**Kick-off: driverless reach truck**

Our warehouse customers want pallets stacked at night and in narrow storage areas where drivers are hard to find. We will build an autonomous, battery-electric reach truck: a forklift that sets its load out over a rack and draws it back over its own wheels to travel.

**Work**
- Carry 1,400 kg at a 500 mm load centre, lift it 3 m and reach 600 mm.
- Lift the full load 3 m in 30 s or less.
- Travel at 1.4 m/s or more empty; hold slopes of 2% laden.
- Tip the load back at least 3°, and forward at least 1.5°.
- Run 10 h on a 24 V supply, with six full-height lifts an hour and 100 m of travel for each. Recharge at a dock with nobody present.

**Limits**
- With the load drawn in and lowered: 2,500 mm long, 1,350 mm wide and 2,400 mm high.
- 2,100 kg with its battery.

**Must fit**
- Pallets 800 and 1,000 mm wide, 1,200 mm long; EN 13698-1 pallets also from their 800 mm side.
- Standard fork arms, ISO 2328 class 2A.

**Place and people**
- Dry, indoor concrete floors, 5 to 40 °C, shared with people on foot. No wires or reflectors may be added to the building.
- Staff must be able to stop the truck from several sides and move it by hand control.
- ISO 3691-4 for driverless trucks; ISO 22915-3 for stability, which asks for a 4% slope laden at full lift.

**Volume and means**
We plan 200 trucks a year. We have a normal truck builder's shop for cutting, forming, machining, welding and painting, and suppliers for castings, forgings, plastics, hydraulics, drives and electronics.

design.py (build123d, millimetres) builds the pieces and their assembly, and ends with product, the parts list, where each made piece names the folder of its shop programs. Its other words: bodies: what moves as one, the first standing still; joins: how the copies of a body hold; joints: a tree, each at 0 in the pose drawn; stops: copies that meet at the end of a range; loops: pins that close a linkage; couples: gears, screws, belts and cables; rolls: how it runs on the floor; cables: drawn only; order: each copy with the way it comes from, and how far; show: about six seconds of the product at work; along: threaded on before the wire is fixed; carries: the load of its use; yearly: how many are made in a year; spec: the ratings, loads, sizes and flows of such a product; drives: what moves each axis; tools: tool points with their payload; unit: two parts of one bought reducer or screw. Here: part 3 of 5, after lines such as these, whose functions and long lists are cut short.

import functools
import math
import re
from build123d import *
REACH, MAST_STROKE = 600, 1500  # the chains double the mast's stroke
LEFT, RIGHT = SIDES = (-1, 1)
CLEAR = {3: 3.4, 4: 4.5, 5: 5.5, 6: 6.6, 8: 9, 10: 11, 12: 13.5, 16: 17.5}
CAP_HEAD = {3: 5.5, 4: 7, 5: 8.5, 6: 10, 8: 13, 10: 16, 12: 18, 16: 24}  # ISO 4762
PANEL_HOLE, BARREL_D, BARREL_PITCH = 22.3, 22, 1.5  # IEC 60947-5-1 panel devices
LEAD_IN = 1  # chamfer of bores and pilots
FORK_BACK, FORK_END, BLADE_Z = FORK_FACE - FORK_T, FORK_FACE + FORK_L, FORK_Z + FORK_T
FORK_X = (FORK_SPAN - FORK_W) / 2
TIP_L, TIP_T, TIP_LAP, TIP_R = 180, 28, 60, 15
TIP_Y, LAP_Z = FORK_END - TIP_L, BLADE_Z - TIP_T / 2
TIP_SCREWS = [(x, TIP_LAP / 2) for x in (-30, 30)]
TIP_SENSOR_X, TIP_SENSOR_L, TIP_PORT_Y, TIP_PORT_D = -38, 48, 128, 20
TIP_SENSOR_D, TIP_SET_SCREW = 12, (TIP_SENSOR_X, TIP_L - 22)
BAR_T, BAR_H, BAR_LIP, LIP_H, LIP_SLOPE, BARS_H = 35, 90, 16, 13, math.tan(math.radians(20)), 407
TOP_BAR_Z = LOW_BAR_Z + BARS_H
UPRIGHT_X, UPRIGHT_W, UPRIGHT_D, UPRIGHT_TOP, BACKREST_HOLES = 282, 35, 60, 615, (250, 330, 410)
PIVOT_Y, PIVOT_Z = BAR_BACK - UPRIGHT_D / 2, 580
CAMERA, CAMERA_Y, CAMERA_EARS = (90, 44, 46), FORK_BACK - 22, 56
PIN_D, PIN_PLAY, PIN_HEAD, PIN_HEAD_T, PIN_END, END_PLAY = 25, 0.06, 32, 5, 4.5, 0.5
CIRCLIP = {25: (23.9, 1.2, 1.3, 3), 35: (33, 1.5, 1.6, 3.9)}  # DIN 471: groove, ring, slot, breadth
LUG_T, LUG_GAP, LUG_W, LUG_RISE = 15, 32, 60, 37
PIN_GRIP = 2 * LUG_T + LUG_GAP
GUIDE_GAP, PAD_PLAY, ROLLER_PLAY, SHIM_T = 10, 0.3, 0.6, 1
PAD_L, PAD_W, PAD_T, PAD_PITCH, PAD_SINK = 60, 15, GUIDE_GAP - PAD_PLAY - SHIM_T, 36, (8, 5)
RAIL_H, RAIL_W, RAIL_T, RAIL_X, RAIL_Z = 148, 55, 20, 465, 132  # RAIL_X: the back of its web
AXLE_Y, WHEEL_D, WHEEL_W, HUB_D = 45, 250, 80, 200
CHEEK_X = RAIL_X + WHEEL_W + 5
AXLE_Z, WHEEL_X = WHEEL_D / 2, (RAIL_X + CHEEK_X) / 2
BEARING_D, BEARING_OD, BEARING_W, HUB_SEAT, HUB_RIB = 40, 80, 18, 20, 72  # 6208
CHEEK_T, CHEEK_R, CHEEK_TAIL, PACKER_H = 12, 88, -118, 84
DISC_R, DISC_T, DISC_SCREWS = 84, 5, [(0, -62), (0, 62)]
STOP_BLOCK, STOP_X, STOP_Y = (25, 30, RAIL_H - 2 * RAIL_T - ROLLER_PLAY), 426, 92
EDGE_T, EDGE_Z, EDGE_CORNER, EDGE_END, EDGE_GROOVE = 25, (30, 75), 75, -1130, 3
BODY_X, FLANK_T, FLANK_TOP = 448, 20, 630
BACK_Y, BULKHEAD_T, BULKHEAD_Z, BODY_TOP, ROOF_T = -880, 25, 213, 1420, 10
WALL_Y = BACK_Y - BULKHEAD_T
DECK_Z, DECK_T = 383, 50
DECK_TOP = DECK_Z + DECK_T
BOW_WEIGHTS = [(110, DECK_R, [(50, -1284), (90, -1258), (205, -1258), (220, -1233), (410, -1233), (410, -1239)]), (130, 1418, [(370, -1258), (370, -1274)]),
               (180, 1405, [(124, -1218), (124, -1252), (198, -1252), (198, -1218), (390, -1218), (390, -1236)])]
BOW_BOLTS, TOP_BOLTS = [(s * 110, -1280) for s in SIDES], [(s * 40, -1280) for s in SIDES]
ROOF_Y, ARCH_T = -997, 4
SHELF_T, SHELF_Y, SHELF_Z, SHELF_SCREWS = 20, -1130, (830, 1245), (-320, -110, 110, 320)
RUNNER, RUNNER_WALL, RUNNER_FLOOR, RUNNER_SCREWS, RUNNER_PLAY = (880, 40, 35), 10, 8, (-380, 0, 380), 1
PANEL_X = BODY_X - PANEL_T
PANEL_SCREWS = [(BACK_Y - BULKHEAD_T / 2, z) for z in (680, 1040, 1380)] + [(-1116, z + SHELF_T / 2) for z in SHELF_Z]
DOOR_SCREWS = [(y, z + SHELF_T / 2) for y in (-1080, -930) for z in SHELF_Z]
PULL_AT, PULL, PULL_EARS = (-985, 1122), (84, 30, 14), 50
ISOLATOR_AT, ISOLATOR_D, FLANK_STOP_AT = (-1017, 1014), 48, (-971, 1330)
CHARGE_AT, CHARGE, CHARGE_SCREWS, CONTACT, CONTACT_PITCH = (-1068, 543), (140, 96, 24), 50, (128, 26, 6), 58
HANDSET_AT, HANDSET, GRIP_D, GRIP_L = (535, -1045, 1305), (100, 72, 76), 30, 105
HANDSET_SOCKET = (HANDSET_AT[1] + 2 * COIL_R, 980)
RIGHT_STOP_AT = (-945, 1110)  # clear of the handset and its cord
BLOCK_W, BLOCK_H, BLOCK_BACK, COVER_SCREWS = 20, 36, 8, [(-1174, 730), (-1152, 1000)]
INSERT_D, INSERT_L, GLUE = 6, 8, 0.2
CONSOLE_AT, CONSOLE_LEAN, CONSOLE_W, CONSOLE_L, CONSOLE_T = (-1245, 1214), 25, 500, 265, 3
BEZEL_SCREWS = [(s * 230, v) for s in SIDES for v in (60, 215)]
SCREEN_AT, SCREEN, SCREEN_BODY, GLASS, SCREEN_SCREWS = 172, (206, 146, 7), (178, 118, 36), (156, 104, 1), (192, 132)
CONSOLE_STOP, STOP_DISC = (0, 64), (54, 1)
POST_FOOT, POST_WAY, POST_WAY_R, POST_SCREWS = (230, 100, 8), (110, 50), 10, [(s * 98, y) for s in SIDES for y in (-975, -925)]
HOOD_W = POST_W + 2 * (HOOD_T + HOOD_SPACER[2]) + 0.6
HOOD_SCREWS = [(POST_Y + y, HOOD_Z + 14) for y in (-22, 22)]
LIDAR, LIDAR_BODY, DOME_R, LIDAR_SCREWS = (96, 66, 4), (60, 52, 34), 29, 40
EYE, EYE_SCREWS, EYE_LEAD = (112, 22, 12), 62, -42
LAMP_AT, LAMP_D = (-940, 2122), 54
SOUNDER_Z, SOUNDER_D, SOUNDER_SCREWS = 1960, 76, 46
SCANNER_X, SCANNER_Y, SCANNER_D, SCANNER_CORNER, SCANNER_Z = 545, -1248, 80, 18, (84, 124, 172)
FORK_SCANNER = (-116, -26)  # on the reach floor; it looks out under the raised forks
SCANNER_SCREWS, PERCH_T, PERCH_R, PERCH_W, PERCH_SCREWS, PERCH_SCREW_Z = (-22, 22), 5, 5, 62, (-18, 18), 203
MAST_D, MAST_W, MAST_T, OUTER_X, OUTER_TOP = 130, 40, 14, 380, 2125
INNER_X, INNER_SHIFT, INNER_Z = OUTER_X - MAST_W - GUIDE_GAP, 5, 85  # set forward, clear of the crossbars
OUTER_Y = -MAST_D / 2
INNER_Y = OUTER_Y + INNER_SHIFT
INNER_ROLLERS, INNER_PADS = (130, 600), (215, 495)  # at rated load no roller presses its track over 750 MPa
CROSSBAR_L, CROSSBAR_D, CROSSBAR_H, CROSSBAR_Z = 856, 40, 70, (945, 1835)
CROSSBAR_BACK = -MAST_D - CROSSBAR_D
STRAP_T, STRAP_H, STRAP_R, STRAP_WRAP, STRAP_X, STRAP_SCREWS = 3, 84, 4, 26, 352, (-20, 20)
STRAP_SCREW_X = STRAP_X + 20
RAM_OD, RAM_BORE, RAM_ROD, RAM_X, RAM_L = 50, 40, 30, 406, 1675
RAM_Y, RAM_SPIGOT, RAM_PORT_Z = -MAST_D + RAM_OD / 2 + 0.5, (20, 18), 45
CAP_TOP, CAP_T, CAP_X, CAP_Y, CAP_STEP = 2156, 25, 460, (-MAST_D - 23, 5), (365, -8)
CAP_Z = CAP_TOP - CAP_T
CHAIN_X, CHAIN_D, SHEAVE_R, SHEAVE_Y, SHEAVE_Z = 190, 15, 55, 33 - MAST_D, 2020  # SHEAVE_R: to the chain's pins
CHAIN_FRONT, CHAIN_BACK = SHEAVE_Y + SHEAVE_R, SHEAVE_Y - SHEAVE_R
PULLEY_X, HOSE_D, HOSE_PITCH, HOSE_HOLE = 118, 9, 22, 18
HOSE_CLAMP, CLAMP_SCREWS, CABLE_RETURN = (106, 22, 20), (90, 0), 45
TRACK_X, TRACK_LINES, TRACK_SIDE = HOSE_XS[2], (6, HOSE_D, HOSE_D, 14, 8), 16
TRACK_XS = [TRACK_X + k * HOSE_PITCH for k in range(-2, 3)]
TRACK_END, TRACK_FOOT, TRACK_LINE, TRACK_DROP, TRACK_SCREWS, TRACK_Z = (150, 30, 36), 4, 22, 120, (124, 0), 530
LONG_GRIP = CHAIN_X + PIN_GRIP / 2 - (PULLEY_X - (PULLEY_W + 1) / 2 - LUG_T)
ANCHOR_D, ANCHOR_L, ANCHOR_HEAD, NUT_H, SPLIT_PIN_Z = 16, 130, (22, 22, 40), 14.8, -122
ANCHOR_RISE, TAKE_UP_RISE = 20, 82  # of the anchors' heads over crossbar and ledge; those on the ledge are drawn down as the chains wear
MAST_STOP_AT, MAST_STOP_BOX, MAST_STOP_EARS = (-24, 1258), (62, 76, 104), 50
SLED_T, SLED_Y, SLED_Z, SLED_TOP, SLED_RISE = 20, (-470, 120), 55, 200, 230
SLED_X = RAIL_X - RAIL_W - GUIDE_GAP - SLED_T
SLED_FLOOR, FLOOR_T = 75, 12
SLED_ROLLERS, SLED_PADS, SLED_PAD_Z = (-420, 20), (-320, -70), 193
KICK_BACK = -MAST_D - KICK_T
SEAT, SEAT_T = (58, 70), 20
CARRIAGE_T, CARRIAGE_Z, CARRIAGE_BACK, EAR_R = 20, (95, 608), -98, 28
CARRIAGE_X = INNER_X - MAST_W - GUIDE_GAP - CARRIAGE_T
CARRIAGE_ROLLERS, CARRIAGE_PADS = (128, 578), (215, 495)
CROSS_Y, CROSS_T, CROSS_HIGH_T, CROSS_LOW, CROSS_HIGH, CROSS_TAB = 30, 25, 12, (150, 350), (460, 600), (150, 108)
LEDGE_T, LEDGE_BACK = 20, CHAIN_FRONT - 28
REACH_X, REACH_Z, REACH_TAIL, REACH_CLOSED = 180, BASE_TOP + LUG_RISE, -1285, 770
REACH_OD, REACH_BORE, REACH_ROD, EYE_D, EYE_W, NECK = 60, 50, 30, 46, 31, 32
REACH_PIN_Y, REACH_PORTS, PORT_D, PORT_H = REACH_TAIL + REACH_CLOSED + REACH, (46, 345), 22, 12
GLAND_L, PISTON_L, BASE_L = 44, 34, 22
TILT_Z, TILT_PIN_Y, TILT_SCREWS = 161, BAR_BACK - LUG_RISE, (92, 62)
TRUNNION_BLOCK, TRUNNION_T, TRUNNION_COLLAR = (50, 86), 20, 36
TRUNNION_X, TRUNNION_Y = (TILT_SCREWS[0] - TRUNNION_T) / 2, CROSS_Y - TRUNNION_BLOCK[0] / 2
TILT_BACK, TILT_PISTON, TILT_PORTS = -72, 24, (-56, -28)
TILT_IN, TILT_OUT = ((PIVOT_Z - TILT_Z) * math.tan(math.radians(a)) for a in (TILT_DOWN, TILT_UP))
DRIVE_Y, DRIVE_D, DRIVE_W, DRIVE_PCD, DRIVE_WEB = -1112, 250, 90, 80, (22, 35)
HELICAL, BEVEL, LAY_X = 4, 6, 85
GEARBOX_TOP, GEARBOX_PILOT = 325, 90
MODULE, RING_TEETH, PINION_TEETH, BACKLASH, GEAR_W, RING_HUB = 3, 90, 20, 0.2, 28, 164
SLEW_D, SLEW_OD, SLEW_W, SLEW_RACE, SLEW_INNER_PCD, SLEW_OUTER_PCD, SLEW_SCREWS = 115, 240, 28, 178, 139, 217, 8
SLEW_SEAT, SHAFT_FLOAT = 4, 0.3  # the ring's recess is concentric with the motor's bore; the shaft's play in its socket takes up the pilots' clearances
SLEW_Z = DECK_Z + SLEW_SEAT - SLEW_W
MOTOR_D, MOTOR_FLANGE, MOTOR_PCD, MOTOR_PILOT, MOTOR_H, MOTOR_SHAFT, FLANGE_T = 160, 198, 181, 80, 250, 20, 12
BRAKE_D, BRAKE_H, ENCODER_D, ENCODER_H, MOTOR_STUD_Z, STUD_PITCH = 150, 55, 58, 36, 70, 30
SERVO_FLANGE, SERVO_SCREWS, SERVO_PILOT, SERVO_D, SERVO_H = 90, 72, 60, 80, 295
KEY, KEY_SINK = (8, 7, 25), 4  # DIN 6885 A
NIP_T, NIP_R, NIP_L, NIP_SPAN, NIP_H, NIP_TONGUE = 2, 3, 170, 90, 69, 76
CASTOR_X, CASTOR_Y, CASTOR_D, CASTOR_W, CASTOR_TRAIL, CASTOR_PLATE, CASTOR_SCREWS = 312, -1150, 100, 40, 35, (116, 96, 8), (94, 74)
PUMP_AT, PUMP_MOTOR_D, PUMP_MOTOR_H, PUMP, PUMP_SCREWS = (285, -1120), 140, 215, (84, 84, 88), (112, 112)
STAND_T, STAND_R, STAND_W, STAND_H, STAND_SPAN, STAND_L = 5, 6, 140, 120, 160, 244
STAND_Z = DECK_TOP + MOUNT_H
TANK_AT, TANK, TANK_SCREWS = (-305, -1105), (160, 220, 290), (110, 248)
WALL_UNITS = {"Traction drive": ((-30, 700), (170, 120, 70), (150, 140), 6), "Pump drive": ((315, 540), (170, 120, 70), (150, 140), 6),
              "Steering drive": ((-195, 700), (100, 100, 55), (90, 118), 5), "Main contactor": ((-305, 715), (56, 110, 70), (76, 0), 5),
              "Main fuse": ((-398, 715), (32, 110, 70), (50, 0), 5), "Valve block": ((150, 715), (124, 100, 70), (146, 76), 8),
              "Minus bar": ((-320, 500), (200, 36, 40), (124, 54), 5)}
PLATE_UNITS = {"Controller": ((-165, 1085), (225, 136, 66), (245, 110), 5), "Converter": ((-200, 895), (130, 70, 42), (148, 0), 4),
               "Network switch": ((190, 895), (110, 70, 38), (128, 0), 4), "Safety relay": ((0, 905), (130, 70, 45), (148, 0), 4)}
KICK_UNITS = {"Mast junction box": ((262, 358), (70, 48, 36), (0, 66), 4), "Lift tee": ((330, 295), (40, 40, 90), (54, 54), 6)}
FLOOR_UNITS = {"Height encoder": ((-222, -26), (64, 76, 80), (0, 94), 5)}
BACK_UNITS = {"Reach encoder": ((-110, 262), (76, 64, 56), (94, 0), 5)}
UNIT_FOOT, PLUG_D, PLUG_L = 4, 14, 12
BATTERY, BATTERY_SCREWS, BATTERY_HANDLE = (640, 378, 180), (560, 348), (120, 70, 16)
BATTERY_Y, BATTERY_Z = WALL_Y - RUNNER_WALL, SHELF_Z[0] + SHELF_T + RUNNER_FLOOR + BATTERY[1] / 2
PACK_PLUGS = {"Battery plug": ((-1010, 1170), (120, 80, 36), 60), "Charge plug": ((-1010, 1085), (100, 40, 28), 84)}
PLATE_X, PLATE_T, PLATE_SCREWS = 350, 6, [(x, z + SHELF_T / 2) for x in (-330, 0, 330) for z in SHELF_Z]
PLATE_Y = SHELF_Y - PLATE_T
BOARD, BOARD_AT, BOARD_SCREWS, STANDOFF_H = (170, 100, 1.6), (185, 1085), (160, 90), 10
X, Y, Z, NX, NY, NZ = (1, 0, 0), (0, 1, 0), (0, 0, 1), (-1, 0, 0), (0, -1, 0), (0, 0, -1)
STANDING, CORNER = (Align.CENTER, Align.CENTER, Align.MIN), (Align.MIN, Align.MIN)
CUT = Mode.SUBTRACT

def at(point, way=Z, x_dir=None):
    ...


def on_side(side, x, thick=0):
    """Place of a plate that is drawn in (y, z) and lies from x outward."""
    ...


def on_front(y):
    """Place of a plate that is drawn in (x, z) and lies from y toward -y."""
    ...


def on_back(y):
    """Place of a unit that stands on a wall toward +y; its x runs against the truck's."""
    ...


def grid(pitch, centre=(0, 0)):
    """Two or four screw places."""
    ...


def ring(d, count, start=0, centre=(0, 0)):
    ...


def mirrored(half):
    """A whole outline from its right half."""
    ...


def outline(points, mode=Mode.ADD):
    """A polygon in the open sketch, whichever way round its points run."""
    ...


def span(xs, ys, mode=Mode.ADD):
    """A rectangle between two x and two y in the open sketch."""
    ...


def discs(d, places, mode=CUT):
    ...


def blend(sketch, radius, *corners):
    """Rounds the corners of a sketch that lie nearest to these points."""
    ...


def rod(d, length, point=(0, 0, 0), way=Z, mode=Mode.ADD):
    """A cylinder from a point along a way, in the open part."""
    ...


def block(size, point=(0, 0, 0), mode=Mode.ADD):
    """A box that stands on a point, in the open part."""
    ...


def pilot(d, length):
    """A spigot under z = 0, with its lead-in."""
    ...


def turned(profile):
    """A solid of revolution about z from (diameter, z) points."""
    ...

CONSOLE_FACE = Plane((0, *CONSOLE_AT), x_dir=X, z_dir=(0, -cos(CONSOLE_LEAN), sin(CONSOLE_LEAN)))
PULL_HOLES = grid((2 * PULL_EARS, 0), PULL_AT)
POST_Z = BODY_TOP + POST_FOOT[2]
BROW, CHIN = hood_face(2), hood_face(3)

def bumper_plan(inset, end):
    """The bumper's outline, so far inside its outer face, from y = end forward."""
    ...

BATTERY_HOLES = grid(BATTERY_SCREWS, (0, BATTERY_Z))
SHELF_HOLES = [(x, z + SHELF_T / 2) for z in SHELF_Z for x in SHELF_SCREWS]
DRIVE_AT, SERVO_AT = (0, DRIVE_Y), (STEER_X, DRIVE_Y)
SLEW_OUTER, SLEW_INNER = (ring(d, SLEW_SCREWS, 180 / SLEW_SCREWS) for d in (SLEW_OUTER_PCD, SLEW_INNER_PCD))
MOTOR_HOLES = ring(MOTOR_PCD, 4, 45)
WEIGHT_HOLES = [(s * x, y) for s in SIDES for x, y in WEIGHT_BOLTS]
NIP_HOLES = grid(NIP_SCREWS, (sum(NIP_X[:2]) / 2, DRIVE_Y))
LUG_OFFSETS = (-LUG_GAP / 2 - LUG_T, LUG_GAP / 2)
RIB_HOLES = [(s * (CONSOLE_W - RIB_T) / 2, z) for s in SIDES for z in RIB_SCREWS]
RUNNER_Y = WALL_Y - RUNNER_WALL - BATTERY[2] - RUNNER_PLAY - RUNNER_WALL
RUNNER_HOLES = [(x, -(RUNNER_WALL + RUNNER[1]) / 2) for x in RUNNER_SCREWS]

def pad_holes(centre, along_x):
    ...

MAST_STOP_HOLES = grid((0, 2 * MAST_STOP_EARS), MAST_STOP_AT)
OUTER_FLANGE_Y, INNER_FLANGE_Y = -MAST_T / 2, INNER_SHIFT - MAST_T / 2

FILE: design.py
def make_tyre():
    """Polyurethane tread, cast onto the centre."""
    half = WHEEL_W / 2
    with BuildPart() as tyre:
        with BuildSketch(Plane.XZ) as section:
            span((HUB_D / 2, WHEEL_D / 2), (-half, half))
            blend(section, 7, *[(WHEEL_D / 2, s * half) for s in SIDES])
        revolve(axis=Axis.Z)
    return tyre.part


def make_tip_sensor():
    """Smooth barrel, clamped by a set screw."""
    with BuildPart() as sensor:
        rod(TIP_SENSOR_D - PIN_PLAY, TIP_SENSOR_L)
        chamfer(sensor.edges().filter_by(GeomType.CIRCLE), 0.5)
    return sensor.part


def make_chain_anchor():
    """Its M16 shank points to -z; the leaf chain is pinned in its combed head."""
    with BuildPart() as anchor:
        block(ANCHOR_HEAD)
        rod(ANCHOR_D, ANCHOR_L, way=NZ)
        rod(4, ANCHOR_D, (0, -ANCHOR_D / 2, SPLIT_PIN_Z), Y, CUT)
        for k in (-1, 0, 1):
            block((2.7, ANCHOR_HEAD[1], 18), (k * 5, 0, ANCHOR_HEAD[2] - 18), CUT)
        rod(6, ANCHOR_HEAD[0] + 4, (-ANCHOR_HEAD[0] / 2 - 2, 0, ANCHOR_HEAD[2] - 9), X)
    return anchor.part


CASTOR_RACE = 132


def make_castor_head():
    """Top plate and spring housing; the floor is z = 0."""
    with BuildPart() as head:
        block(CASTOR_PLATE, (0, 0, BULKHEAD_Z - CASTOR_PLATE[2]))
        fillet(head.edges().filter_by(Axis.Z), 8)
        rod(78, BULKHEAD_Z - CASTOR_RACE, (0, 0, CASTOR_RACE))
        rod(30.1, 40, (0, 0, CASTOR_RACE), Z, CUT)
        rod(44.1, 8.1, (0, 0, CASTOR_RACE + 35), Z, CUT)
        for x, y in grid(CASTOR_SCREWS):
            rod(CLEAR[8], CASTOR_PLATE[2], (x, y, BULKHEAD_Z), NZ, CUT)
    return head.part


def make_castor_fork():
    with BuildPart() as fork:
        with BuildSketch(Plane.YZ):
            outline([(-32, CASTOR_RACE - 12), (32, CASTOR_RACE - 12), (CASTOR_TRAIL + 16, CASTOR_D / 2 - 14), (CASTOR_TRAIL - 16, CASTOR_D / 2 - 14)])
        extrude(amount=CASTOR_W / 2 + 6.5, both=True)
        block((CASTOR_W + 1, 2 * CASTOR_D, CASTOR_D + 8), mode=CUT)
        rod(78, 12, (0, 0, CASTOR_RACE - 12.05))
        rod(30, 40, (0, 0, CASTOR_RACE - 1))
        rod(44, 8, (0, 0, CASTOR_RACE + 35.05))
        rod(15, CASTOR_W + 22, (-CASTOR_W / 2 - 11, CASTOR_TRAIL, CASTOR_D / 2), X)
    return fork.part


def make_castor_wheel():
    half = CASTOR_W / 2
    side = [(15.1, half + 0.4), (30, half + 0.4), (34, half - 6), (72, half - 6), (76, half), (CASTOR_D - 6, half), (CASTOR_D, half - 3)]
    return turned(side + [(d, -z) for d, z in side[::-1]])


# ================================================================ cylinders
def cylinder_eye(y, way):
    """An eye about x at y, with its neck toward way."""
    rod(EYE_D, EYE_W, (-EYE_W / 2, y, 0), X)
    with Locations((0, y + way * NECK / 2, 0)):
        Box(EYE_W, NECK, REACH_ROD + 2)
    rod(PIN_D + 0.1, EYE_W, (-EYE_W / 2, y, 0), X, CUT)


def oil_port(point, way, rise):
    rod(PORT_D, rise, point, way)


REACH_FLOOR = NECK + BASE_L
REACH_GLAND = REACH_FLOOR + PISTON_L + REACH


def make_reach_barrel():
    """Its tail pin lies on x; it points to +y."""
    with BuildPart() as barrel:
        rod(REACH_OD, REACH_GLAND + GLAND_L - NECK, (0, NECK, 0), Y)
        cylinder_eye(0, 1)
        for y in (*REACH_PORTS, REACH_GLAND):
            oil_port((0, y, 0), Z, REACH_OD / 2 + PORT_H)
        rod(10, REACH_GLAND - REACH_PORTS[1], (0, REACH_PORTS[1], REACH_OD / 2 + PORT_H / 2), Y)  # pipe to the rod's side
        rod(REACH_BORE, REACH_GLAND - REACH_FLOOR, (0, REACH_FLOOR, 0), Y, CUT)
        rod(REACH_ROD + 0.1, GLAND_L, (0, REACH_GLAND, 0), Y, CUT)
    return barrel.part


def make_reach_rod():
    """Drawn closed, in the barrel's coordinates."""
    with BuildPart() as ram:
        rod(REACH_BORE - 0.1, PISTON_L, (0, REACH_FLOOR, 0), Y)
        rod(REACH_ROD, REACH_CLOSED - NECK - REACH_FLOOR, (0, REACH_FLOOR, 0), Y)
        cylinder_eye(REACH_CLOSED, -1)
    return ram.part


RAM_Z = SLED_RISE + SEAT_T
RAM_FLOOR = RAM_PORT_Z + 15
RAM_GLAND = RAM_FLOOR + PISTON_L + MAST_STROKE


def make_lift_barrel():
    """Stands on z = 0; the burst valve sits in the port at its foot."""
    with BuildPart() as barrel:
        rod(RAM_OD, RAM_L)
        chamfer(barrel.edges().filter_by(GeomType.CIRCLE), 2)
        rod(*RAM_SPIGOT, way=NZ)
        rod(8.1, RAM_SPIGOT[0], (0, -RAM_SPIGOT[0] / 2, -SEAT_T / 2), Y, CUT)
        oil_port((0, 0, RAM_PORT_Z), NY, RAM_OD / 2 + PORT_H)
        rod(RAM_BORE, RAM_GLAND - RAM_FLOOR, (0, 0, RAM_FLOOR), Z, CUT)
        rod(RAM_ROD + 0.1, RAM_L - RAM_GLAND, (0, 0, RAM_GLAND), Z, CUT)
    return barrel.part


def make_lift_rod():
    with BuildPart() as ram:
        rod(RAM_BORE - 0.1, PISTON_L, (0, 0, RAM_FLOOR))
        rod(RAM_ROD, CAP_Z - RAM_Z - RAM_FLOOR, (0, 0, RAM_FLOOR))
        rod(12, 28, (0, 0, CAP_Z - RAM_Z), NZ, CUT)
    return ram.part


TILT_FLOOR = TILT_BACK + 14
TILT_GLAND = TILT_FLOOR + TILT_IN + TILT_PISTON + TILT_OUT


def make_tilt_barrel():
    """Swings on two trunnions behind the lower cross plate."""
    collar, trunnion = 2 * TRUNNION_X - END_PLAY, pilot(PIN_D - PIN_PLAY, TRUNNION_X + TRUNNION_T)
    with BuildPart() as barrel:
        rod(REACH_OD, CROSS_Y + CROSS_T - TILT_BACK, (0, TILT_BACK, 0), Y)
        with Locations((0, TRUNNION_Y, 0)):
            Box(collar, TRUNNION_COLLAR, collar)
        with Locations(*[at((0, TRUNNION_Y, 0), (s, 0, 0)) for s in SIDES]):
            add(trunnion)
        for y in TILT_PORTS:
            oil_port((0, y, 0), Z, REACH_OD / 2 + PORT_H)
        rod(REACH_BORE, TILT_GLAND - TILT_FLOOR, (0, TILT_FLOOR, 0), Y, CUT)
        rod(REACH_ROD + 0.1, CROSS_Y + CROSS_T - TILT_GLAND, (0, TILT_GLAND, 0), Y, CUT)
    return barrel.part


def make_tilt_rod():
    with BuildPart() as ram:
        rod(REACH_BORE - 0.1, TILT_PISTON, (0, TILT_FLOOR + TILT_IN, 0), Y)
        rod(REACH_ROD, TILT_PIN_Y - NECK - TILT_FLOOR - TILT_IN, (0, TILT_FLOOR + TILT_IN, 0), Y)
        cylinder_eye(TILT_PIN_Y, -1)
    return ram.part


# ================================================================ drive unit, about the steering axis with the floor at z = 0
HUB_Z, CROWN_R, CROWN_X, SPUR_Z, SPUR_W, CASE_Z = DRIVE_D / 2, 75, (58, 72), 274, 26, 262
SUN_R, LAY_R = LAY_X / (1 + HELICAL), LAY_X * HELICAL / (1 + HELICAL)
WHEEL_BOLTS = ring(DRIVE_PCD, 5, 90)
DRIVE_SHAFT, WHEEL_PILOT, CASE_X, SUN_TOP = 40, 45, (48, 118), 345


def make_gearbox_case():
    """Helical stage under the lid, bevel stage beside the wheel; teeth and taper bearings are left out"""
    with BuildPart() as case:
        with BuildSketch(Plane.XY.offset(CASE_Z)):
            Circle(92)
            discs(2 * LAY_R + 20, [(LAY_X, 0)], Mode.ADD)
        extrude(amount=GEARBOX_TOP - CASE_Z)
        with BuildSketch(Plane.YZ.offset(CASE_X[0])):
            discs(2 * CROWN_R + 24, [(0, HUB_Z)], Mode.ADD)
            outline(mirrored([(CROWN_R + 10, HUB_Z + 18), (58, CASE_Z + 1)]))
        extrude(amount=CASE_X[1] - CASE_X[0])
        rod(GEARBOX_PILOT - 0.05, 6, (0, 0, GEARBOX_TOP))
        rod(60, SUN_TOP - GEARBOX_TOP, (0, 0, GEARBOX_TOP))
        rod(2 * CROWN_R + 6, 46, (CROWN_X[0] - 0.05, 0, HUB_Z), X, CUT)
        rod(DRIVE_SHAFT + 0.1, 66.05, (CASE_X[0], 0, HUB_Z), X, CUT)
        rod(25.1, SPUR_Z + SPUR_W + 14 - HUB_Z, (LAY_X, 0, HUB_Z), Z, CUT)
        rod(2 * LAY_R + 4, SPUR_W + 0.1, (LAY_X, 0, SPUR_Z - 0.05), Z, CUT)
        rod(2 * SUN_R + 4, SPUR_W + 0.1, (0, 0, SPUR_Z - 0.05), Z, CUT)
        rod(30.1, SUN_TOP - SPUR_Z + 8, (0, 0, SPUR_Z - 8), Z, CUT)
        for x, y in SLEW_INNER:
            rod(10, 19, (x, y, GEARBOX_TOP), NZ, CUT)
    return case.part

def make_gearbox_output():
    """Wheel flange, shaft and crown wheel."""
    with BuildPart() as output:
        rod(WHEEL_PILOT - 0.05, 10, (DRIVE_WEB[1], 0, HUB_Z), NX)
        rod(DRIVE_PCD + 26, CASE_X[0] - DRIVE_WEB[1] - 0.5, (DRIVE_WEB[1], 0, HUB_Z), X)
        rod(DRIVE_SHAFT, CASE_X[0] + 66 - DRIVE_WEB[1], (DRIVE_WEB[1], 0, HUB_Z), X)
        rod(2 * CROWN_R, CROWN_X[1] - CROWN_X[0], (CROWN_X[0], 0, HUB_Z), X)
        for y, z in WHEEL_BOLTS:
            rod(12, CASE_X[0] - DRIVE_WEB[1], (DRIVE_WEB[1], y, HUB_Z + z), X, CUT)
    return output.part


def make_gearbox_layshaft():
    """Bevel pinion below, helical wheel above."""
    with BuildPart() as shaft:
        rod(2 * CROWN_R / BEVEL, SPUR_Z + SPUR_W + 12 - HUB_Z - 52, (LAY_X, 0, HUB_Z + 52))
        rod(2 * LAY_R - 0.4, SPUR_W, (LAY_X, 0, SPUR_Z))
    return shaft.part


def make_gearbox_input():
    """Helical pinion, with a flatted socket for the motor's shaft."""
    with BuildPart() as pinion:
        rod(30, SUN_TOP - SPUR_Z + 7, (0, 0, SPUR_Z - 7))
        rod(2 * SUN_R - 0.4, SPUR_W, (0, 0, SPUR_Z))
        with BuildSketch(Plane.XY.offset(SUN_TOP)):
            Circle(MOTOR_SHAFT / 2)
            Rectangle(MOTOR_SHAFT - 4, MOTOR_SHAFT, mode=Mode.INTERSECT)
        extrude(amount=-30, mode=CUT)
        chamfer(pinion.faces().sort_by(Axis.Z)[-1].inner_wires()[0].edges(), LEAD_IN)
    return pinion.part


def make_drive_wheel():
    """Polyurethane on a dished iron centre, about z."""
    half, rim = DRIVE_W / 2, DRIVE_D - 70
    with BuildPart() as wheel:
        add(turned([(WHEEL_PILOT, DRIVE_WEB[0]), (rim - 20, DRIVE_WEB[0]), (rim, -half), (DRIVE_D - 10, -half), (DRIVE_D, 5 - half), (DRIVE_D, half - 5),
                    (DRIVE_D - 10, half), (rim, half), (rim - 10, DRIVE_WEB[1]), (WHEEL_PILOT, DRIVE_WEB[1])]))
        for x, y in WHEEL_BOLTS:
            rod(CLEAR[12], DRIVE_W, (x, y, 0), Z, CUT)
    return wheel.part


def make_slew_inner():
    with BuildPart() as inner:
        add(turned([(SLEW_D, 0), (SLEW_RACE, 0), (SLEW_RACE, 8), (SLEW_RACE + 12, SLEW_W / 2), (SLEW_RACE, SLEW_W - 8), (SLEW_RACE, SLEW_W - 1), (SLEW_D, SLEW_W - 1)]))
        for x, y in SLEW_INNER:
            rod(CLEAR[10], SLEW_W, (x, y, 0), Z, CUT)
            rod(17.5, 11, (x, y, SLEW_W - 1), NZ, CUT)
    return inner.part


def make_slew_outer():
    race, rim = SLEW_RACE + 0.1, SLEW_OD - 0.05
    with BuildPart() as outer:
        add(turned([(race, 1), (rim, 1), (rim, SLEW_W - LEAD_IN), (rim - 2 * LEAD_IN, SLEW_W), (race, SLEW_W), (race, SLEW_W - 8), (race + 12, SLEW_W / 2), (race, 8)]))
        for x, y in SLEW_OUTER:
            rod(10, SLEW_W, (x, y, 0), Z, CUT)
    return outer.part


BELL_H, ROTOR_D = 56, 92


def studs(y, z, length):
    """Three phase studs that point to +y."""
    for k in (-1, 0, 1):
        rod(PLUG_D, length, (k * STUD_PITCH, y, z), Y)


def make_motor_stator():
    """Stands on the deck, z = 0, with its pilot in the bore."""
    with BuildPart() as stator:
        rod(MOTOR_FLANGE, FLANGE_T)
        rod(MOTOR_D, MOTOR_H - BELL_H)
        add(pilot(MOTOR_PILOT - 0.05, 8))
        block((3 * STUD_PITCH + 6, 30, 40), (0, MOTOR_D / 2 - 12, MOTOR_STUD_Z - 20))
        studs(MOTOR_D / 2, MOTOR_STUD_Z, PLUG_L)
        rod(ROTOR_D + 1, MOTOR_H, (0, 0, 25), Z, CUT)
        rod(30.1, 33, (0, 0, -8), Z, CUT)
        for x, y in MOTOR_HOLES:
            rod(CLEAR[8], FLANGE_T, (x, y, 0), Z, CUT)
    return stator.part


def vented_bell(d, z):
    """A cast end bell with a ring of cooling slots, in the open part."""
    rod(d, BELL_H, (0, 0, z))
    with Locations((0, 0, z + 12)):
        with PolarLocations(d / 2, 18):
            Box(16, 11, BELL_H - 22, align=STANDING, mode=CUT)


def make_motor_bell():
    with BuildPart() as bell:
        vented_bell(MOTOR_D + 6, MOTOR_H - BELL_H)
        rod(ROTOR_D + 1, BELL_H - 20, (0, 0, MOTOR_H - BELL_H), Z, CUT)
        rod(30.1, MOTOR_H, mode=CUT)
    return bell.part


def make_motor_rotor():
    """With the brake's disc on its upper end."""
    with BuildPart() as rotor:
        with BuildSketch(Plane.XY.offset(SUN_TOP - 28 - DECK_TOP)):
            Circle((MOTOR_SHAFT - SHAFT_FLOAT) / 2)
            Rectangle(MOTOR_SHAFT - 4 - SHAFT_FLOAT, MOTOR_SHAFT, mode=Mode.INTERSECT)
        extrude(amount=32)
        chamfer(rotor.edges().group_by(Axis.Z)[0], LEAD_IN)
        rod(30, MOTOR_H + BRAKE_H + DECK_TOP - SUN_TOP - 4, (0, 0, SUN_TOP + 4 - DECK_TOP))
        rod(44, MOTOR_H - 45.1, (0, 0, 25.05))
        rod(ROTOR_D, MOTOR_H - 100, (0, 0, 50))
        rod(BRAKE_D - 28, 9, (0, 0, MOTOR_H + 0.2))
        rod(10, ENCODER_H - 10, (0, 0, MOTOR_H + BRAKE_H))
    return rotor.part


def make_motor_brake():
    with BuildPart() as brake:
        rod(BRAKE_D, BRAKE_H, (0, 0, MOTOR_H))
        chamfer(brake.edges().group_by(Axis.Z)[-1], 2)
        rod(PLUG_D, BRAKE_D / 2 + PLUG_L, (0, 0, MOTOR_H + BRAKE_H / 2), NY)
        rod(BRAKE_D - 24, 9.4, (0, 0, MOTOR_H), Z, CUT)
        rod(32, BRAKE_H, (0, 0, MOTOR_H), Z, CUT)
    return brake.part


def make_motor_encoder():
    with BuildPart() as encoder:
        rod(ENCODER_D, ENCODER_H, (0, 0, MOTOR_H + BRAKE_H))
        rod(PLUG_D, ENCODER_D / 2 + PLUG_L, (0, 0, MOTOR_H + BRAKE_H + ENCODER_H / 2), Y)
        rod(10.4, ENCODER_H - 8, (0, 0, MOTOR_H + BRAKE_H), Z, CUT)
        rod(32, 1, (0, 0, MOTOR_H + BRAKE_H), Z, CUT)
    return encoder.part


PINION_Z = GEARBOX_TOP - DECK_TOP
SERVO_PLUGS = (190, 240)


def make_servo_case():
    """Planetary head, motor, holding brake and absolute encoder; stands on the deck with its nose through it."""
    with BuildPart() as case:
        block((SERVO_FLANGE, SERVO_FLANGE, 10))
        fillet(case.edges().filter_by(Axis.Z), 6)
        add(pilot(SERVO_PILOT - 0.05, DECK_T - 2))
        rod(SERVO_D, 105)
        block((62, 62, SERVO_H - 105), (0, 0, 105))
        for z in SERVO_PLUGS:
            rod(PLUG_D, 31 + PLUG_L, (0, 0, z), Y)
        rod(30.1, DECK_T + 20, (0, 0, 20), NZ, CUT)
        rod(60.1, 20.1, (0, 0, 19.95), Z, CUT)
        for x, y in grid((SERVO_SCREWS, SERVO_SCREWS)):
            rod(CLEAR[6], 10, (x, y, 0), Z, CUT)
    return case.part


def make_servo_shaft():
    groove, _, slot, _ = CIRCLIP[PIN_D]
    with BuildPart() as shaft:
        add(turned([(0, PINION_Z - 4), (PIN_D, PINION_Z - 4), (PIN_D, PINION_Z - slot), (groove, PINION_Z - slot), (groove, PINION_Z), (PIN_D, PINION_Z),
                    (PIN_D, PINION_Z + GEAR_W), (30, PINION_Z + GEAR_W), (30, 20), (60, 20), (60, 40), (0, 40)]))
        with BuildSketch(Plane.YZ.offset(PIN_D / 2 - KEY_SINK)):
            with Locations((0, PINION_Z + GEAR_W / 2)):
                SlotOverall(KEY[2], KEY[0], rotation=90)
        extrude(amount=KEY[1], mode=CUT)
    return shaft.part


# ================================================================ hydraulic supply
PUMP_STUD_Z, PUMP_PORT_Z = PUMP_MOTOR_H - BELL_H - 22, -50


def make_pump_motor():
    """Its flange stands on z = 0."""
    with BuildPart() as motor:
        block((STAND_W, STAND_W, FLANGE_T))
        fillet(motor.edges().filter_by(Axis.Z), 10)
        rod(PUMP_MOTOR_D - 8, PUMP_MOTOR_H - BELL_H)
        vented_bell(PUMP_MOTOR_D - 2, PUMP_MOTOR_H - BELL_H)
        block((3 * STUD_PITCH + 6, 30, 34), (0, PUMP_MOTOR_D / 2 - 15, PUMP_STUD_Z - 17))
        studs(PUMP_MOTOR_D / 2, PUMP_STUD_Z, PLUG_L)
        for x, y in grid(PUMP_SCREWS):
            rod(CLEAR[8], FLANGE_T, (x, y, 0), Z, CUT)
    return motor.part


def make_gear_pump():
    """Hangs under the motor; suction toward -x, pressure toward +x."""
    with BuildPart() as pump:
        block(PUMP, (0, 0, -PUMP[2]))
        fillet(pump.edges().filter_by(Axis.Z), 18)
        rod(26, PUMP[0] + 2, (-PUMP[0] / 2 - 1, 0, PUMP_PORT_Z), X)
    return pump.part


TANK_SUCTION, TANK_RETURN = (TANK[0] / 2, -78, 45), (TANK[0] / 2, 85, 125)


def make_tank():
    """With its feet, its filler and its return filter."""
    with BuildPart() as tank:
        block(TANK)
        fillet(tank.edges().filter_by(Axis.Z) + tank.edges().group_by(Axis.Z)[-1], 12)
        block((TANK[0] - 24, TANK_SCREWS[1] + 22, UNIT_FOOT))
        rod(56, 40, (-25, -60, TANK[2]))
        rod(84, 34, (10, 45, TANK[2]))
        for point in (TANK_SUCTION, TANK_RETURN):
            rod(26, PLUG_L, point, X)
        for x, y in grid(TANK_SCREWS):
            rod(CLEAR[8], UNIT_FOOT, (x, y, 0), Z, CUT)
    return tank.part


# ================================================================ electrics
UNITS = WALL_UNITS | PLATE_UNITS | KICK_UNITS | FLOOR_UNITS | BACK_UNITS
# Plugs, studs and ports of each unit: the face (the way it looks, on the wall) and their places along it.
PLUGS = {"Traction drive": {NY: (-60, -30, 0, 30, 60), Y: (-55, 0, 55), Z: (-50, 0, 50)}, "Pump drive": {Y: (-60, -30, 0, 30, 60), NX: (30,), X: (-30, 0, 30)},
         "Steering drive": {NY: (-30, 0, 30), Y: (-30, 0, 30), Z: (35,)}, "Main contactor": {Y: (-14, 14), NY: (14,), NX: (25,)},
         "Main fuse": {Y: (-8, 8), NY: (0,), X: (25,), Z: (0,)}, "Minus bar": {Y: (-48, 40, 80), X: (0,), Z: (-78,)}, "Valve block": {NY: (-45, -20, 5, 30), Y: (15, 50), NX: (0,)},
         "Controller": {Y: (-90, -60, -30, 0, 30, 60, 90), NY: (-90, -60, -30, 0, 30, 60, 90), NX: (0,), X: (-25, 0, 25)}, "Converter": {Y: (-35, 0, 35), NY: (-35, 35)},
         "Network switch": {Y: (-40, -15, 10, 35), NY: (35, -40)}, "Safety relay": {Z: (-20, 45), NY: (-50, -25, 0, 25, 50)},
         "Mast junction box": {Y: (-20,), NY: (-20, 20), Z: (0,)}, "Lift tee": {X: (0,), NX: (0,), Y: (0,)},
         "Height encoder": {Z: (0,), NY: (18,)}, "Reach encoder": {Z: (0,), Y: (0,)}}
MAST_PORTS = [x - WALL_UNITS["Valve block"][0][0] for x in TRACK_XS[1:4]]  # elbows of the valve block, through the bulkhead: tilt, tilt, lift
ELBOW_D = 18


def plug(name, face, along):
    """Where a plug's mouth lies on its unit."""
    wide, high, deep = UNITS[name][1]
    across = Vector(Y) if face[0] else Vector(X)
    return across * along + Vector(face[0] * wide / 2, face[1] * high / 2, deep if face[2] else deep / 2) + Vector(face) * PLUG_L


def make_unit(name):
    """A case on a screwed foot, z = 0, with its plugs."""
    _, size, pitch, d = UNITS[name]
    with BuildPart() as unit:
        block(size)
        fillet(unit.edges().filter_by(Axis.Z), 5)
        block((pitch[0] + 3 * d, pitch[1] + 3 * d, UNIT_FOOT))
        for face, places in PLUGS[name].items():
            for along in places:
                rod(PLUG_D, PLUG_L + 1, plug(name, face, along), -Vector(face))
        if name == "Valve block":
            for x, y in grid((80, 52)) + grid((0, 52)):
                rod(34, 42, (x, y, size[2]))  # solenoid coils
            for x in MAST_PORTS:
                rod(ELBOW_D, BULKHEAD_T + TRACK_LINE + ELBOW_D / 2, (x, 0, 0), NZ)
        for x, y in grid(pitch):
            rod(CLEAR[d], UNIT_FOOT, (x, y, 0), Z, CUT)
    return unit.part


def make_battery():
    """Its back, z = 0, is screwed to the bulkhead from behind. Unplugged, it is drawn out through the left door by its handle."""
    end, (wide, reach, bar) = -BATTERY[0] / 2, BATTERY_HANDLE
    low = 55 - BATTERY[1] / 2
    with BuildPart() as battery:
        block(BATTERY)
        fillet(battery.edges().filter_by(Axis.X), 6)
        for (y, z), size, socket in PACK_PLUGS.values():
            with Locations((end - socket / 2, z - BATTERY_Z, BATTERY_Y - y)):
                Box(socket, size[1] - 10, size[0] - 20)
        for s in SIDES:
            rod(bar - 4, reach, (end, low, (BATTERY[2] + s * wide) / 2), NX)
        rod(bar, wide + bar, (end - reach, low, (BATTERY[2] - wide - bar) / 2))
        for x, y in grid(BATTERY_SCREWS):
            rod(8, 20, (x, y, 0), Z, CUT)
    return battery.part


def make_pack_plug(name):
    """Keyed and latched; it stands on its socket, z = 0."""
    with BuildPart() as connector:
        block(PACK_PLUGS[name][1])
        fillet(connector.edges().filter_by(Axis.Z), 6)
    return connector.part


def make_barrel(collar, high, reach=16, stem=0):
    """Front part of a panel device: the collar on z = 0 and the threaded barrel behind it; a knob's stem may enter it."""
    socket = [(stem, high), (stem, high - stem)] if stem else []
    return turned([(0, -reach), (BARREL_D, -reach), (BARREL_D, 0), (collar, 0), (collar, high - 1), (collar - 2, high), *socket, (0, high - stem)])


def make_push_button():
    with BuildPart() as button:
        add(make_barrel(30, 5, 30))
        rod(21, 2, (0, 0, 5), NZ, CUT)
        rod(18, 4, (0, 0, 3))
    return button.part


def make_mushroom(d, foot, high, stem=0):
    with BuildPart() as head:
        rod(d, 18, (0, 0, high - 18))
        fillet(head.edges().group_by(Axis.Z)[-1], 7)
        rod(20, high - foot - 1, (0, 0, foot))
        if stem:
            rod(stem, stem, (0, 0, foot), NZ)
    return head.part


def make_contact_block(size):
    """Screws onto a barrel behind the panel, z = 0."""
    with BuildPart() as contacts:
        rod(29, 8, way=NZ)
        block(size, (0, 0, -8 - size[2]))
        rod(BARREL_D, 16, way=NZ, mode=CUT)
    return contacts.part


def make_dome(d, high):
    with BuildPart() as dome:
        rod(d, high)
        fillet(dome.edges().group_by(Axis.Z)[-1], d / 2 - 1)
    return dome.part


def make_lamp():
    with BuildPart() as lamp:
        with Locations((0, 0, LAMP_D / 2 - 4)):
            Sphere(LAMP_D / 2)
        split(bisect_by=Plane.XY)
        rod(36, 4)
        rod(BARREL_D, 18, way=NZ)
    return lamp.part


def make_eared(size, pitch, hole, corner=4):
    """A small device on z = 0 with an ear on each side along x."""
    with BuildPart() as device:
        block(size)
        fillet(device.edges().filter_by(Axis.Z), corner)
        block((2 * pitch + 3 * hole, 3 * hole, 3))
        for s in SIDES:
            rod(hole, 3, (s * pitch, 0, 0), Z, CUT)
    return device.part


def make_sounder():
    with BuildPart() as sounder:
        add(turned([(0, 0), (SOUNDER_D, 0), (SOUNDER_D, 20), (SOUNDER_D - 14, 34), (SOUNDER_D - 22, 34), (26, 14), (22, 30), (0, 32)]))
        block((2 * SOUNDER_SCREWS + 14, 16, 3))
        for s in SIDES:
            rod(CLEAR[4], 3, (s * SOUNDER_SCREWS, 0, 0), Z, CUT)
    return sounder.part


def make_lidar():
    with BuildPart() as lidar:
        block(LIDAR)
        fillet(lidar.edges().filter_by(Axis.Z), 6)
        block(LIDAR_BODY, (0, 0, -LIDAR_BODY[2]))
        for s in SIDES:
            rod(CLEAR[3], LIDAR[2], (s * LIDAR_SCREWS, 0, 0), Z, CUT)
    return lidar.part


def make_scanner():
    """Drawn as it hangs at the bow: upside down, its window just over the bumper."""
    _, low, top = SCANNER_Z
    with BuildPart() as scanner:
        block((SCANNER_D, SCANNER_D, top - low), (0, 0, low))
        chamfer(scanner.edges().filter_by(Axis.Z), SCANNER_CORNER)
        for x in SCANNER_SCREWS:
            rod(5, 12, (x, 0, top), NZ, CUT)
    return scanner.part


def make_scanner_window():
    foot, top, _ = SCANNER_Z
    return turned([(0, foot), (SCANNER_D - 18, foot), (SCANNER_D - 14, foot + 3), (SCANNER_D - 14, foot + 12), (SCANNER_D - 24, foot + 13), (SCANNER_D - 12, top), (0, top)])


def make_screen():
    with BuildPart() as screen:
        block(SCREEN)
        fillet(screen.edges().filter_by(Axis.Z), 4)
        block(SCREEN_BODY, (0, 0, -SCREEN_BODY[2]))
        block((GLASS[0] + 3, GLASS[1] + 3, GLASS[2]), (0, 0, SCREEN[2] - GLASS[2]), CUT)
        for x, y in grid(SCREEN_SCREWS):
            rod(4, SCREEN[2] - 1, (x, y, 0), Z, CUT)
    return screen.part


def make_slab(size, z=0):
    with BuildPart() as slab:
        block(size, (0, 0, z))
    return slab.part


def make_charge_block():
    with BuildPart() as charge:
        block(CHARGE)
        chamfer(charge.edges().filter_by(Axis.Z), 6)
        for s in SIDES:
            rod(CLEAR[6], CHARGE[2], (s * CHARGE_SCREWS, 0, 0), Z, CUT)
            rod(8, CHARGE[2], (0, s * CONTACT_PITCH / 2, 0), Z, CUT)
            rod(CAP_HEAD[6] + 1, 9, (s * CHARGE_SCREWS, 0, CHARGE[2]), NZ, CUT)
    return charge.part


def make_contact():
    """Its stud passes through the block and takes the lead behind it."""
    with BuildPart() as contact:
        block(CONTACT)
        chamfer(contact.edges().group_by(Axis.Z)[-1], 3)
        rod(8, CHARGE[2], way=NZ)
        rod(14, 6, (0, 0, -CHARGE[2]), NZ)
    return contact.part


def make_pull():
    """Flush pull of the battery door."""
    with BuildPart() as pull:
        block((2 * PULL_EARS + 16, PULL[1] + 14, 2))
        block(PULL, (0, 0, -PULL[2]))
        fillet(pull.edges().filter_by(Axis.Z), 4)
        block((PULL[0] - 4, PULL[1] - 4, PULL[2]), (0, 0, 2 - PULL[2]), CUT)
        for s in SIDES:
            rod(CLEAR[4], 2, (s * PULL_EARS, 0, 0), Z, CUT)
    return pull.part


def make_handset():
    """Pistol-grip pendant; its head rests on z = 0."""
    with BuildPart() as handset:
        block(HANDSET)
        chamfer(handset.edges().group_by(Axis.Z)[-1], 14)
        block((HANDSET_AT[0] - BODY_X - 10, HANDSET[1] - 22, 34), ((BODY_X - HANDSET_AT[0] + 10) / 2, 0, 14))
        add(turned([(0, -GRIP_L), (GRIP_D - 12, -GRIP_L), (GRIP_D - 8, 4 - GRIP_L), (GRIP_D, -12), (GRIP_D, 0), (0, 0)]))
    return handset.part


def make_safety_edge():
    with BuildPart() as edge:
        with BuildSketch(Plane.XY.offset(EDGE_Z[0])):
            add(bumper_plan(0, EDGE_END))
            add(bumper_plan(EDGE_T - GLUE, 0), mode=CUT)
        extrude(amount=EDGE_Z[1] - EDGE_Z[0])
        fillet(edge.edges().filter_by(lambda e: e.length > EDGE_T + 1).filter_by(Plane.XY), 6)
        with BuildSketch(Plane.XY.offset(sum(EDGE_Z) / 2)):
            add(bumper_plan(-1, EDGE_END))
            add(bumper_plan(EDGE_GROOVE / 2, 0), mode=CUT)
        extrude(amount=EDGE_GROOVE / 2, both=True, mode=CUT)
    return edge.part


# ================================================================ places
DRIVE = Pos(0, DRIVE_Y, 0)
ON_DECK, ON_SERVO, ON_STAND = Pos(*DRIVE_AT, DECK_TOP), Pos(*SERVO_AT, DECK_TOP), Pos(*PUMP_AT, STAND_Z + STAND_H)
PINION_TURN = Rot(Z=180 / PINION_TEETH)
FACE, BROW_PLACE, CHIN_PLACE = CONSOLE_FACE.location, BROW.location, CHIN.location
HANGER_XS = [s * CHAIN_X + x for s in SIDES for x in LUG_OFFSETS] + [CHAIN_X + PIN_GRIP / 2 - LONG_GRIP]
# Rollers and pads: the side, then x, y and z on the face that carries them.
SLED_STUBS = [(s, s * (SLED_X + SLED_T), y, RAIL_Z) for s in SIDES for y in SLED_ROLLERS]
MAST_STUBS = [(s, s * INNER_X, OUTER_Y, z) for s in SIDES for z in INNER_ROLLERS]
CARRIAGE_STUBS = [(s, s * (CARRIAGE_X + CARRIAGE_T), INNER_Y, z) for s in SIDES for z in CARRIAGE_ROLLERS]
LIFT_STUBS = MAST_STUBS + CARRIAGE_STUBS
STUBS = SLED_STUBS + LIFT_STUBS
PADS = ([at((s * (SLED_X + SLED_T), y, SLED_PAD_Z), (s, 0, 0), Y) for s in SIDES for y in SLED_PADS]
        + [at((s * INNER_X, OUTER_FLANGE_Y, z), (s, 0, 0), Z) for s in SIDES for z in INNER_PADS]
        + [at((s * (CARRIAGE_X + CARRIAGE_T), INNER_FLANGE_Y, z), (s, 0, 0), Z) for s in SIDES for z in CARRIAGE_PADS])
# Clevis pins by the face under their heads: reach tail, reach rod, tilt rod, the two tilt pivots, left sheave.
PINS = [at((REACH_X - PIN_GRIP / 2, REACH_TAIL, REACH_Z), NX), at((REACH_X - PIN_GRIP / 2, REACH_PIN_Y, REACH_Z), NX), at((-PIN_GRIP / 2, TILT_PIN_Y, TILT_Z), NX),
        *[at((s * (UPRIGHT_X + UPRIGHT_W), PIVOT_Y, PIVOT_Z), (s, 0, 0)) for s in SIDES], at((-CHAIN_X + PIN_GRIP / 2, SHEAVE_Y, SHEAVE_Z), X)]
LONG_PIN = at((CHAIN_X + PIN_GRIP / 2 - LONG_GRIP, SHEAVE_Y, SHEAVE_Z), NX)
CLIP_DROP, SET_SCREW_TOP = END_PLAY + CIRCLIP[PIN_D][1], (PIN_D - PIN_PLAY) / 2 + 16
# Chain anchors: x, y and z of the seat, its thickness, and the head's rise over it.
ANCHOR_SEATS = ([(s * CHAIN_X, CHAIN_BACK, CROSSBAR_Z[1] + CROSSBAR_H, CROSSBAR_H, ANCHOR_RISE) for s in SIDES]
                + [(s * CHAIN_X, CHAIN_FRONT, CROSS_LOW[1], LEDGE_T, TAKE_UP_RISE) for s in SIDES])
WHEEL_BEARINGS = [at((s * WHEEL_X + k * (WHEEL_W / 2 - HUB_SEAT), AXLE_Y, AXLE_Z), (k, 0, 0)) for s in SIDES for k in SIDES]
ON_WALL = {name: on_front(y) * Pos(*units[name][0]) for units, y in ((WALL_UNITS, WALL_Y), (PLATE_UNITS, PLATE_Y), (KICK_UNITS, KICK_BACK)) for name in units}
ON_WALL |= {name: on_back(BACK_Y) * Pos(-centre[0], centre[1]) for name, (centre, *_) in BACK_UNITS.items()}
ON_WALL |= {name: Pos(*centre, SLED_FLOOR) for name, (centre, *_) in FLOOR_UNITS.items()}
ON_BATTERY, ON_BOARD = on_front(BATTERY_Y) * Pos(0, BATTERY_Z), on_front(PLATE_Y) * Pos(*BOARD_AT)
# Battery runners: on the lower shelf and under the upper one, each at the back and at the front.
RUNNERS = [at((0, y, z + k * RUNNER[2]), (0, 0, k), (k * s, 0, 0)) for k, z in ((1, SHELF_Z[0] + SHELF_T), (-1, SHELF_Z[1])) for s, y in ((1, WALL_Y), (-1, RUNNER_Y))]
FIXED_END, MOVING_END = on_back(BACK_Y) * Pos(-TRACK_X, TRACK_Z), at((TRACK_X, CROSSBAR_BACK - TRACK_FOOT, CROSSBAR_Z[0] + CROSSBAR_H / 2), Y, X)
SCANNERS = [*[Pos(s * SCANNER_X, SCANNER_Y) for s in SIDES], at((*FORK_SCANNER, SLED_FLOOR + SCANNER_Z[2]), NZ, X)]
CLAMPS = [at((PULLEY_X, CHAIN_BACK, CROSSBAR_Z[0]), NZ, X), Pos(PULLEY_X, CHAIN_FRONT, CROSS_LOW[1])]
TIPS = [Pos(s * FORK_X, TIP_Y, BLADE_Z) for s in SIDES]


def on_left(x, place):
    """Place of a device that looks to -x from a face at -x; its own x lies along the truck."""
    return at((-x, *place), NX, NY)


STOPS = [FACE * Pos(*CONSOLE_STOP, STOP_DISC[1]), on_left(BODY_X, FLANK_STOP_AT), at((BODY_X, *RIGHT_STOP_AT), X, Y)]
STOP_BACKS = [FACE * Pos(*CONSOLE_STOP, -CONSOLE_T), on_left(PANEL_X, FLANK_STOP_AT), at((PANEL_X, *RIGHT_STOP_AT), X, Y)]
ON_ISOLATOR = on_left(PANEL_X, ISOLATOR_AT)
ON_PLUG = {name: on_left(BATTERY[0] / 2 + socket, place) for name, (place, _, socket) in PACK_PLUGS.items()}
MAST_STOP = at((-OUTER_X, *MAST_STOP_AT), NX, Z)
CHARGER, SOCKET = on_left(BODY_X + FLANK_T, CHARGE_AT), at((BODY_X, *HANDSET_SOCKET), X)
ON_CAMERA, ON_SOUNDER = at((0, CAMERA_Y, TOP_BAR_Z - BAR_H), NZ, X), on_front(ROOF_Y) * Pos(0, SOUNDER_Z)


def on(place, holes, z=0, way=Z):
    """Screws in holes of a placed piece, their heads at its z."""
    return [place * at((*hole, z), way) for hole in holes]


def from_side(side, x, holes):
    return [at((side * x, *hole), (side, 0, 0)) for hole in holes]


def unit_screws(*names):
    return [p for name in names for p in on(ON_WALL[name], grid(UNITS[name][2]), UNIT_FOOT)]


# Each kind of screw: its standard size and its places. Those in tapped metal go in with medium thread locker.
SCREWS = {
    "Weight bolt": ("ISO4762 M16x80", on(Pos(), WEIGHT_HOLES, DECK_TOP)),
    "Bow bolt": ("ISO4762 M16x200", on(Pos(), BOW_BOLTS, DECK_TOP + BOW_WEIGHTS[1][0])),
    "Top weight bolt": ("ISO4762 M16x200", on(Pos(), TOP_BOLTS, DECK_TOP + BOW_WEIGHTS[1][0] + BOW_WEIGHTS[2][0])),
    "Castor screw": ("ISO4762 M8x25", [p for s in SIDES for p in on(Pos(s * CASTOR_X, CASTOR_Y), grid(CASTOR_SCREWS), BULKHEAD_Z - CASTOR_PLATE[2], NZ)]),
    "Disc screw": ("ISO7380 M5x16", [p for s in SIDES for p in from_side(s, CHEEK_X + CHEEK_T + DISC_T, [(AXLE_Y + y, AXLE_Z + z) for y, z in DISC_SCREWS])]),
    "Rail stop screw": ("ISO4762 M10x35", [at((s * STOP_X, STOP_Y, RAIL_Z + k * RAIL_H / 2), (0, 0, k)) for s in SIDES for k in SIDES]),
    "Wheel bolt": ("ISO4762 M12x25", on(DRIVE * Pos(Z=HUB_Z) * on_side(RIGHT, 0), WHEEL_BOLTS, DRIVE_WEB[0], NZ)),
    "Gear bolt": ("ISO4762 M10x65", on(DRIVE, SLEW_INNER, SLEW_Z + SLEW_W - 12)),
    "Slewing bolt": ("ISO4762 M10x70", on(DRIVE, SLEW_OUTER, DECK_TOP)),
    "Guard screw": ("ISO4762 M6x12", on(Pos(), NIP_HOLES, DECK_Z - NIP_T, NZ)),
    "Motor screw": ("ISO4762 M8x30", on(ON_DECK, MOTOR_HOLES, FLANGE_T)),
    "Servo screw": ("ISO4762 M6x25", on(ON_SERVO, grid((SERVO_SCREWS, SERVO_SCREWS)), 10)),
    "Tank screw": ("ISO4762 M8x20", on(Pos(), grid(TANK_SCREWS, TANK_AT), DECK_TOP + UNIT_FOOT)),
    "Pump screw": ("ISO4762 M8x30", on(ON_STAND, grid(PUMP_SCREWS), FLANGE_T)),
    "Valve block screw": ("ISO4762 M8x20", unit_screws("Valve block")),
    "Drive screw": ("ISO4762 M6x16", unit_screws("Traction drive", "Pump drive")),
    "Switchgear screw": ("ISO4762 M5x12", unit_screws("Steering drive", "Main contactor", "Main fuse", "Minus bar", "Reach encoder")),
    "Shelf screw": ("ISO4762 M8x40", [at((x, BACK_Y, z), Y) for x, z in SHELF_HOLES]),
    "Battery screw": ("ISO4762 M8x50", [at((x, BACK_Y, z), Y) for x, z in BATTERY_HOLES]),
    "Runner screw": ("ISO10642 M5x20", [p for runner in RUNNERS for p in on(runner, RUNNER_HOLES, RUNNER_FLOOR - RUNNER[2])]),
    "Fixed end screw": ("ISO4762 M6x16", on(FIXED_END, grid(TRACK_SCREWS), TRACK_FOOT)),
    "Moving end screw": ("ISO4762 M6x16", on(MOVING_END, grid(TRACK_SCREWS), 0, NZ)),
    "Plate screw": ("ISO4762 M6x16", on(on_front(PLATE_Y), PLATE_SCREWS)),
    "Controller screw": ("ISO4762 M5x10", unit_screws("Controller")),
    "Module screw": ("ISO4762 M4x10", unit_screws("Converter", "Network switch", "Safety relay")),
    "Board screw": ("ISO4762 M3x6", on(ON_BOARD, grid(BOARD_SCREWS), STANDOFF_H + BOARD[2])),
    "Pad screw": ("ISO4762 M4x12", [p for pad in PADS for p in on(pad, pad_holes((0, 0), True), SHIM_T + PAD_T - PAD_SINK[1])]),
    "Clamp screw": ("ISO4762 M5x30", [p for clamp in CLAMPS for p in on(clamp, grid(CLAMP_SCREWS), HOSE_CLAMP[2])]),

    "Strap screw": ("ISO7380 M8x16", on(on_front(CROSSBAR_BACK - STRAP_T), [(s * STRAP_SCREW_X, z + CROSSBAR_H / 2 + k) for s in SIDES for z in CROSSBAR_Z for k in STRAP_SCREWS])),
    "Seat screw": ("ISO4762 M8x35", [at((s * RAM_X, RAM_Y - SEAT[1] / 2, SLED_RISE + SEAT_T / 2), NY) for s in SIDES]),
    "Rod bolt": ("ISO10642 M12x45", on(Pos(), [(s * RAM_X, RAM_Y) for s in SIDES], CAP_TOP)),
    "Hanger set screw": ("ISO4026 M6x16", [at((x + LUG_T / 2, SHEAVE_Y, SHEAVE_Z - SET_SCREW_TOP), NZ) for x in HANGER_XS]),
    "Lug set screw": ("ISO4026 M6x16", [Pos(REACH_X + x + LUG_T / 2, y, REACH_Z + SET_SCREW_TOP) for y in (REACH_TAIL, REACH_PIN_Y) for x in LUG_OFFSETS]),
    "Pivot set screw": ("ISO4026 M6x16", [at((s * (UPRIGHT_X + UPRIGHT_W / 2), PIVOT_Y + SET_SCREW_TOP, PIVOT_Z), Y) for s in SIDES]),
    "Tilt set screw": ("ISO4026 M6x16", [Pos(x + LUG_T / 2, TILT_PIN_Y, TILT_Z + SET_SCREW_TOP) for x in LUG_OFFSETS]),
    "Tee screw": ("ISO4762 M6x12", unit_screws("Lift tee")),
    "Junction screw": ("ISO4762 M4x12", unit_screws("Mast junction box")),
    "Encoder screw": ("ISO4762 M5x12", unit_screws("Height encoder")),
    "Stop box screw": ("ISO4762 M5x12", from_side(LEFT, OUTER_X + 3, MAST_STOP_HOLES)),
    "Tilt screw": ("ISO4762 M10x40", [at((x, CROSS_Y + CROSS_T, z), Y) for x, z in grid(TILT_SCREWS, (0, TILT_Z))]),
    "Tip screw": ("ISO10642 M8x25", [p for tip in TIPS for p in on(tip, TIP_SCREWS, -TIP_T, NZ)]),
    "Sensor set screw": ("ISO4026 M4x6", [p for tip in TIPS for p in on(tip, [TIP_SET_SCREW], -(TIP_T + TIP_SENSOR_D - PIN_PLAY) / 2 - 6, NZ)]),
    "Camera screw": ("ISO4762 M5x12", on(ON_CAMERA, grid((2 * CAMERA_EARS, 0)), 3)),
    "Post screw": ("ISO4762 M8x16", on(Pos(), POST_SCREWS, POST_Z)),
    "Hood screw": ("ISO7380 M5x20", [p for s in SIDES for p in from_side(s, HOOD_W / 2, HOOD_SCREWS)]),
    "Lidar screw": ("ISO4762 M3x8", on(BROW_PLACE, grid((2 * LIDAR_SCREWS, 0)), LIDAR[2])),
    "Depth camera screw": ("ISO4762 M3x8", on(CHIN_PLACE, grid((2 * EYE_SCREWS, 0)), 3)),
    "Sounder screw": ("ISO7380 M4x8", on(ON_SOUNDER, grid((2 * SOUNDER_SCREWS, 0)), 3)),
    "Bezel screw": ("TAPPING 2.9x9.5", on(FACE, BEZEL_SCREWS, -CONSOLE_T, NZ)),
    "Screen screw": ("ISO4762 M4x8", on(FACE, grid(SCREEN_SCREWS, (0, SCREEN_AT)), -CONSOLE_T, NZ)),
    "Rib screw": ("ISO7380 M4x12", [at((x, ROOF_Y, z), Y) for x, z in RIB_HOLES]),
    "Panel screw": ("ISO7380 M5x10", [p for s in SIDES for p in from_side(s, BODY_X, PANEL_SCREWS)]),
    "Door screw": ("ISO7380 M5x10", from_side(LEFT, BODY_X, DOOR_SCREWS)),
    "Cover screw": ("ISO7380 M5x10", [p for s in SIDES for p in from_side(s, BODY_X, COVER_SCREWS)]),
    "Pull screw": ("ISO7380 M4x12", from_side(LEFT, BODY_X + 2, PULL_HOLES)),
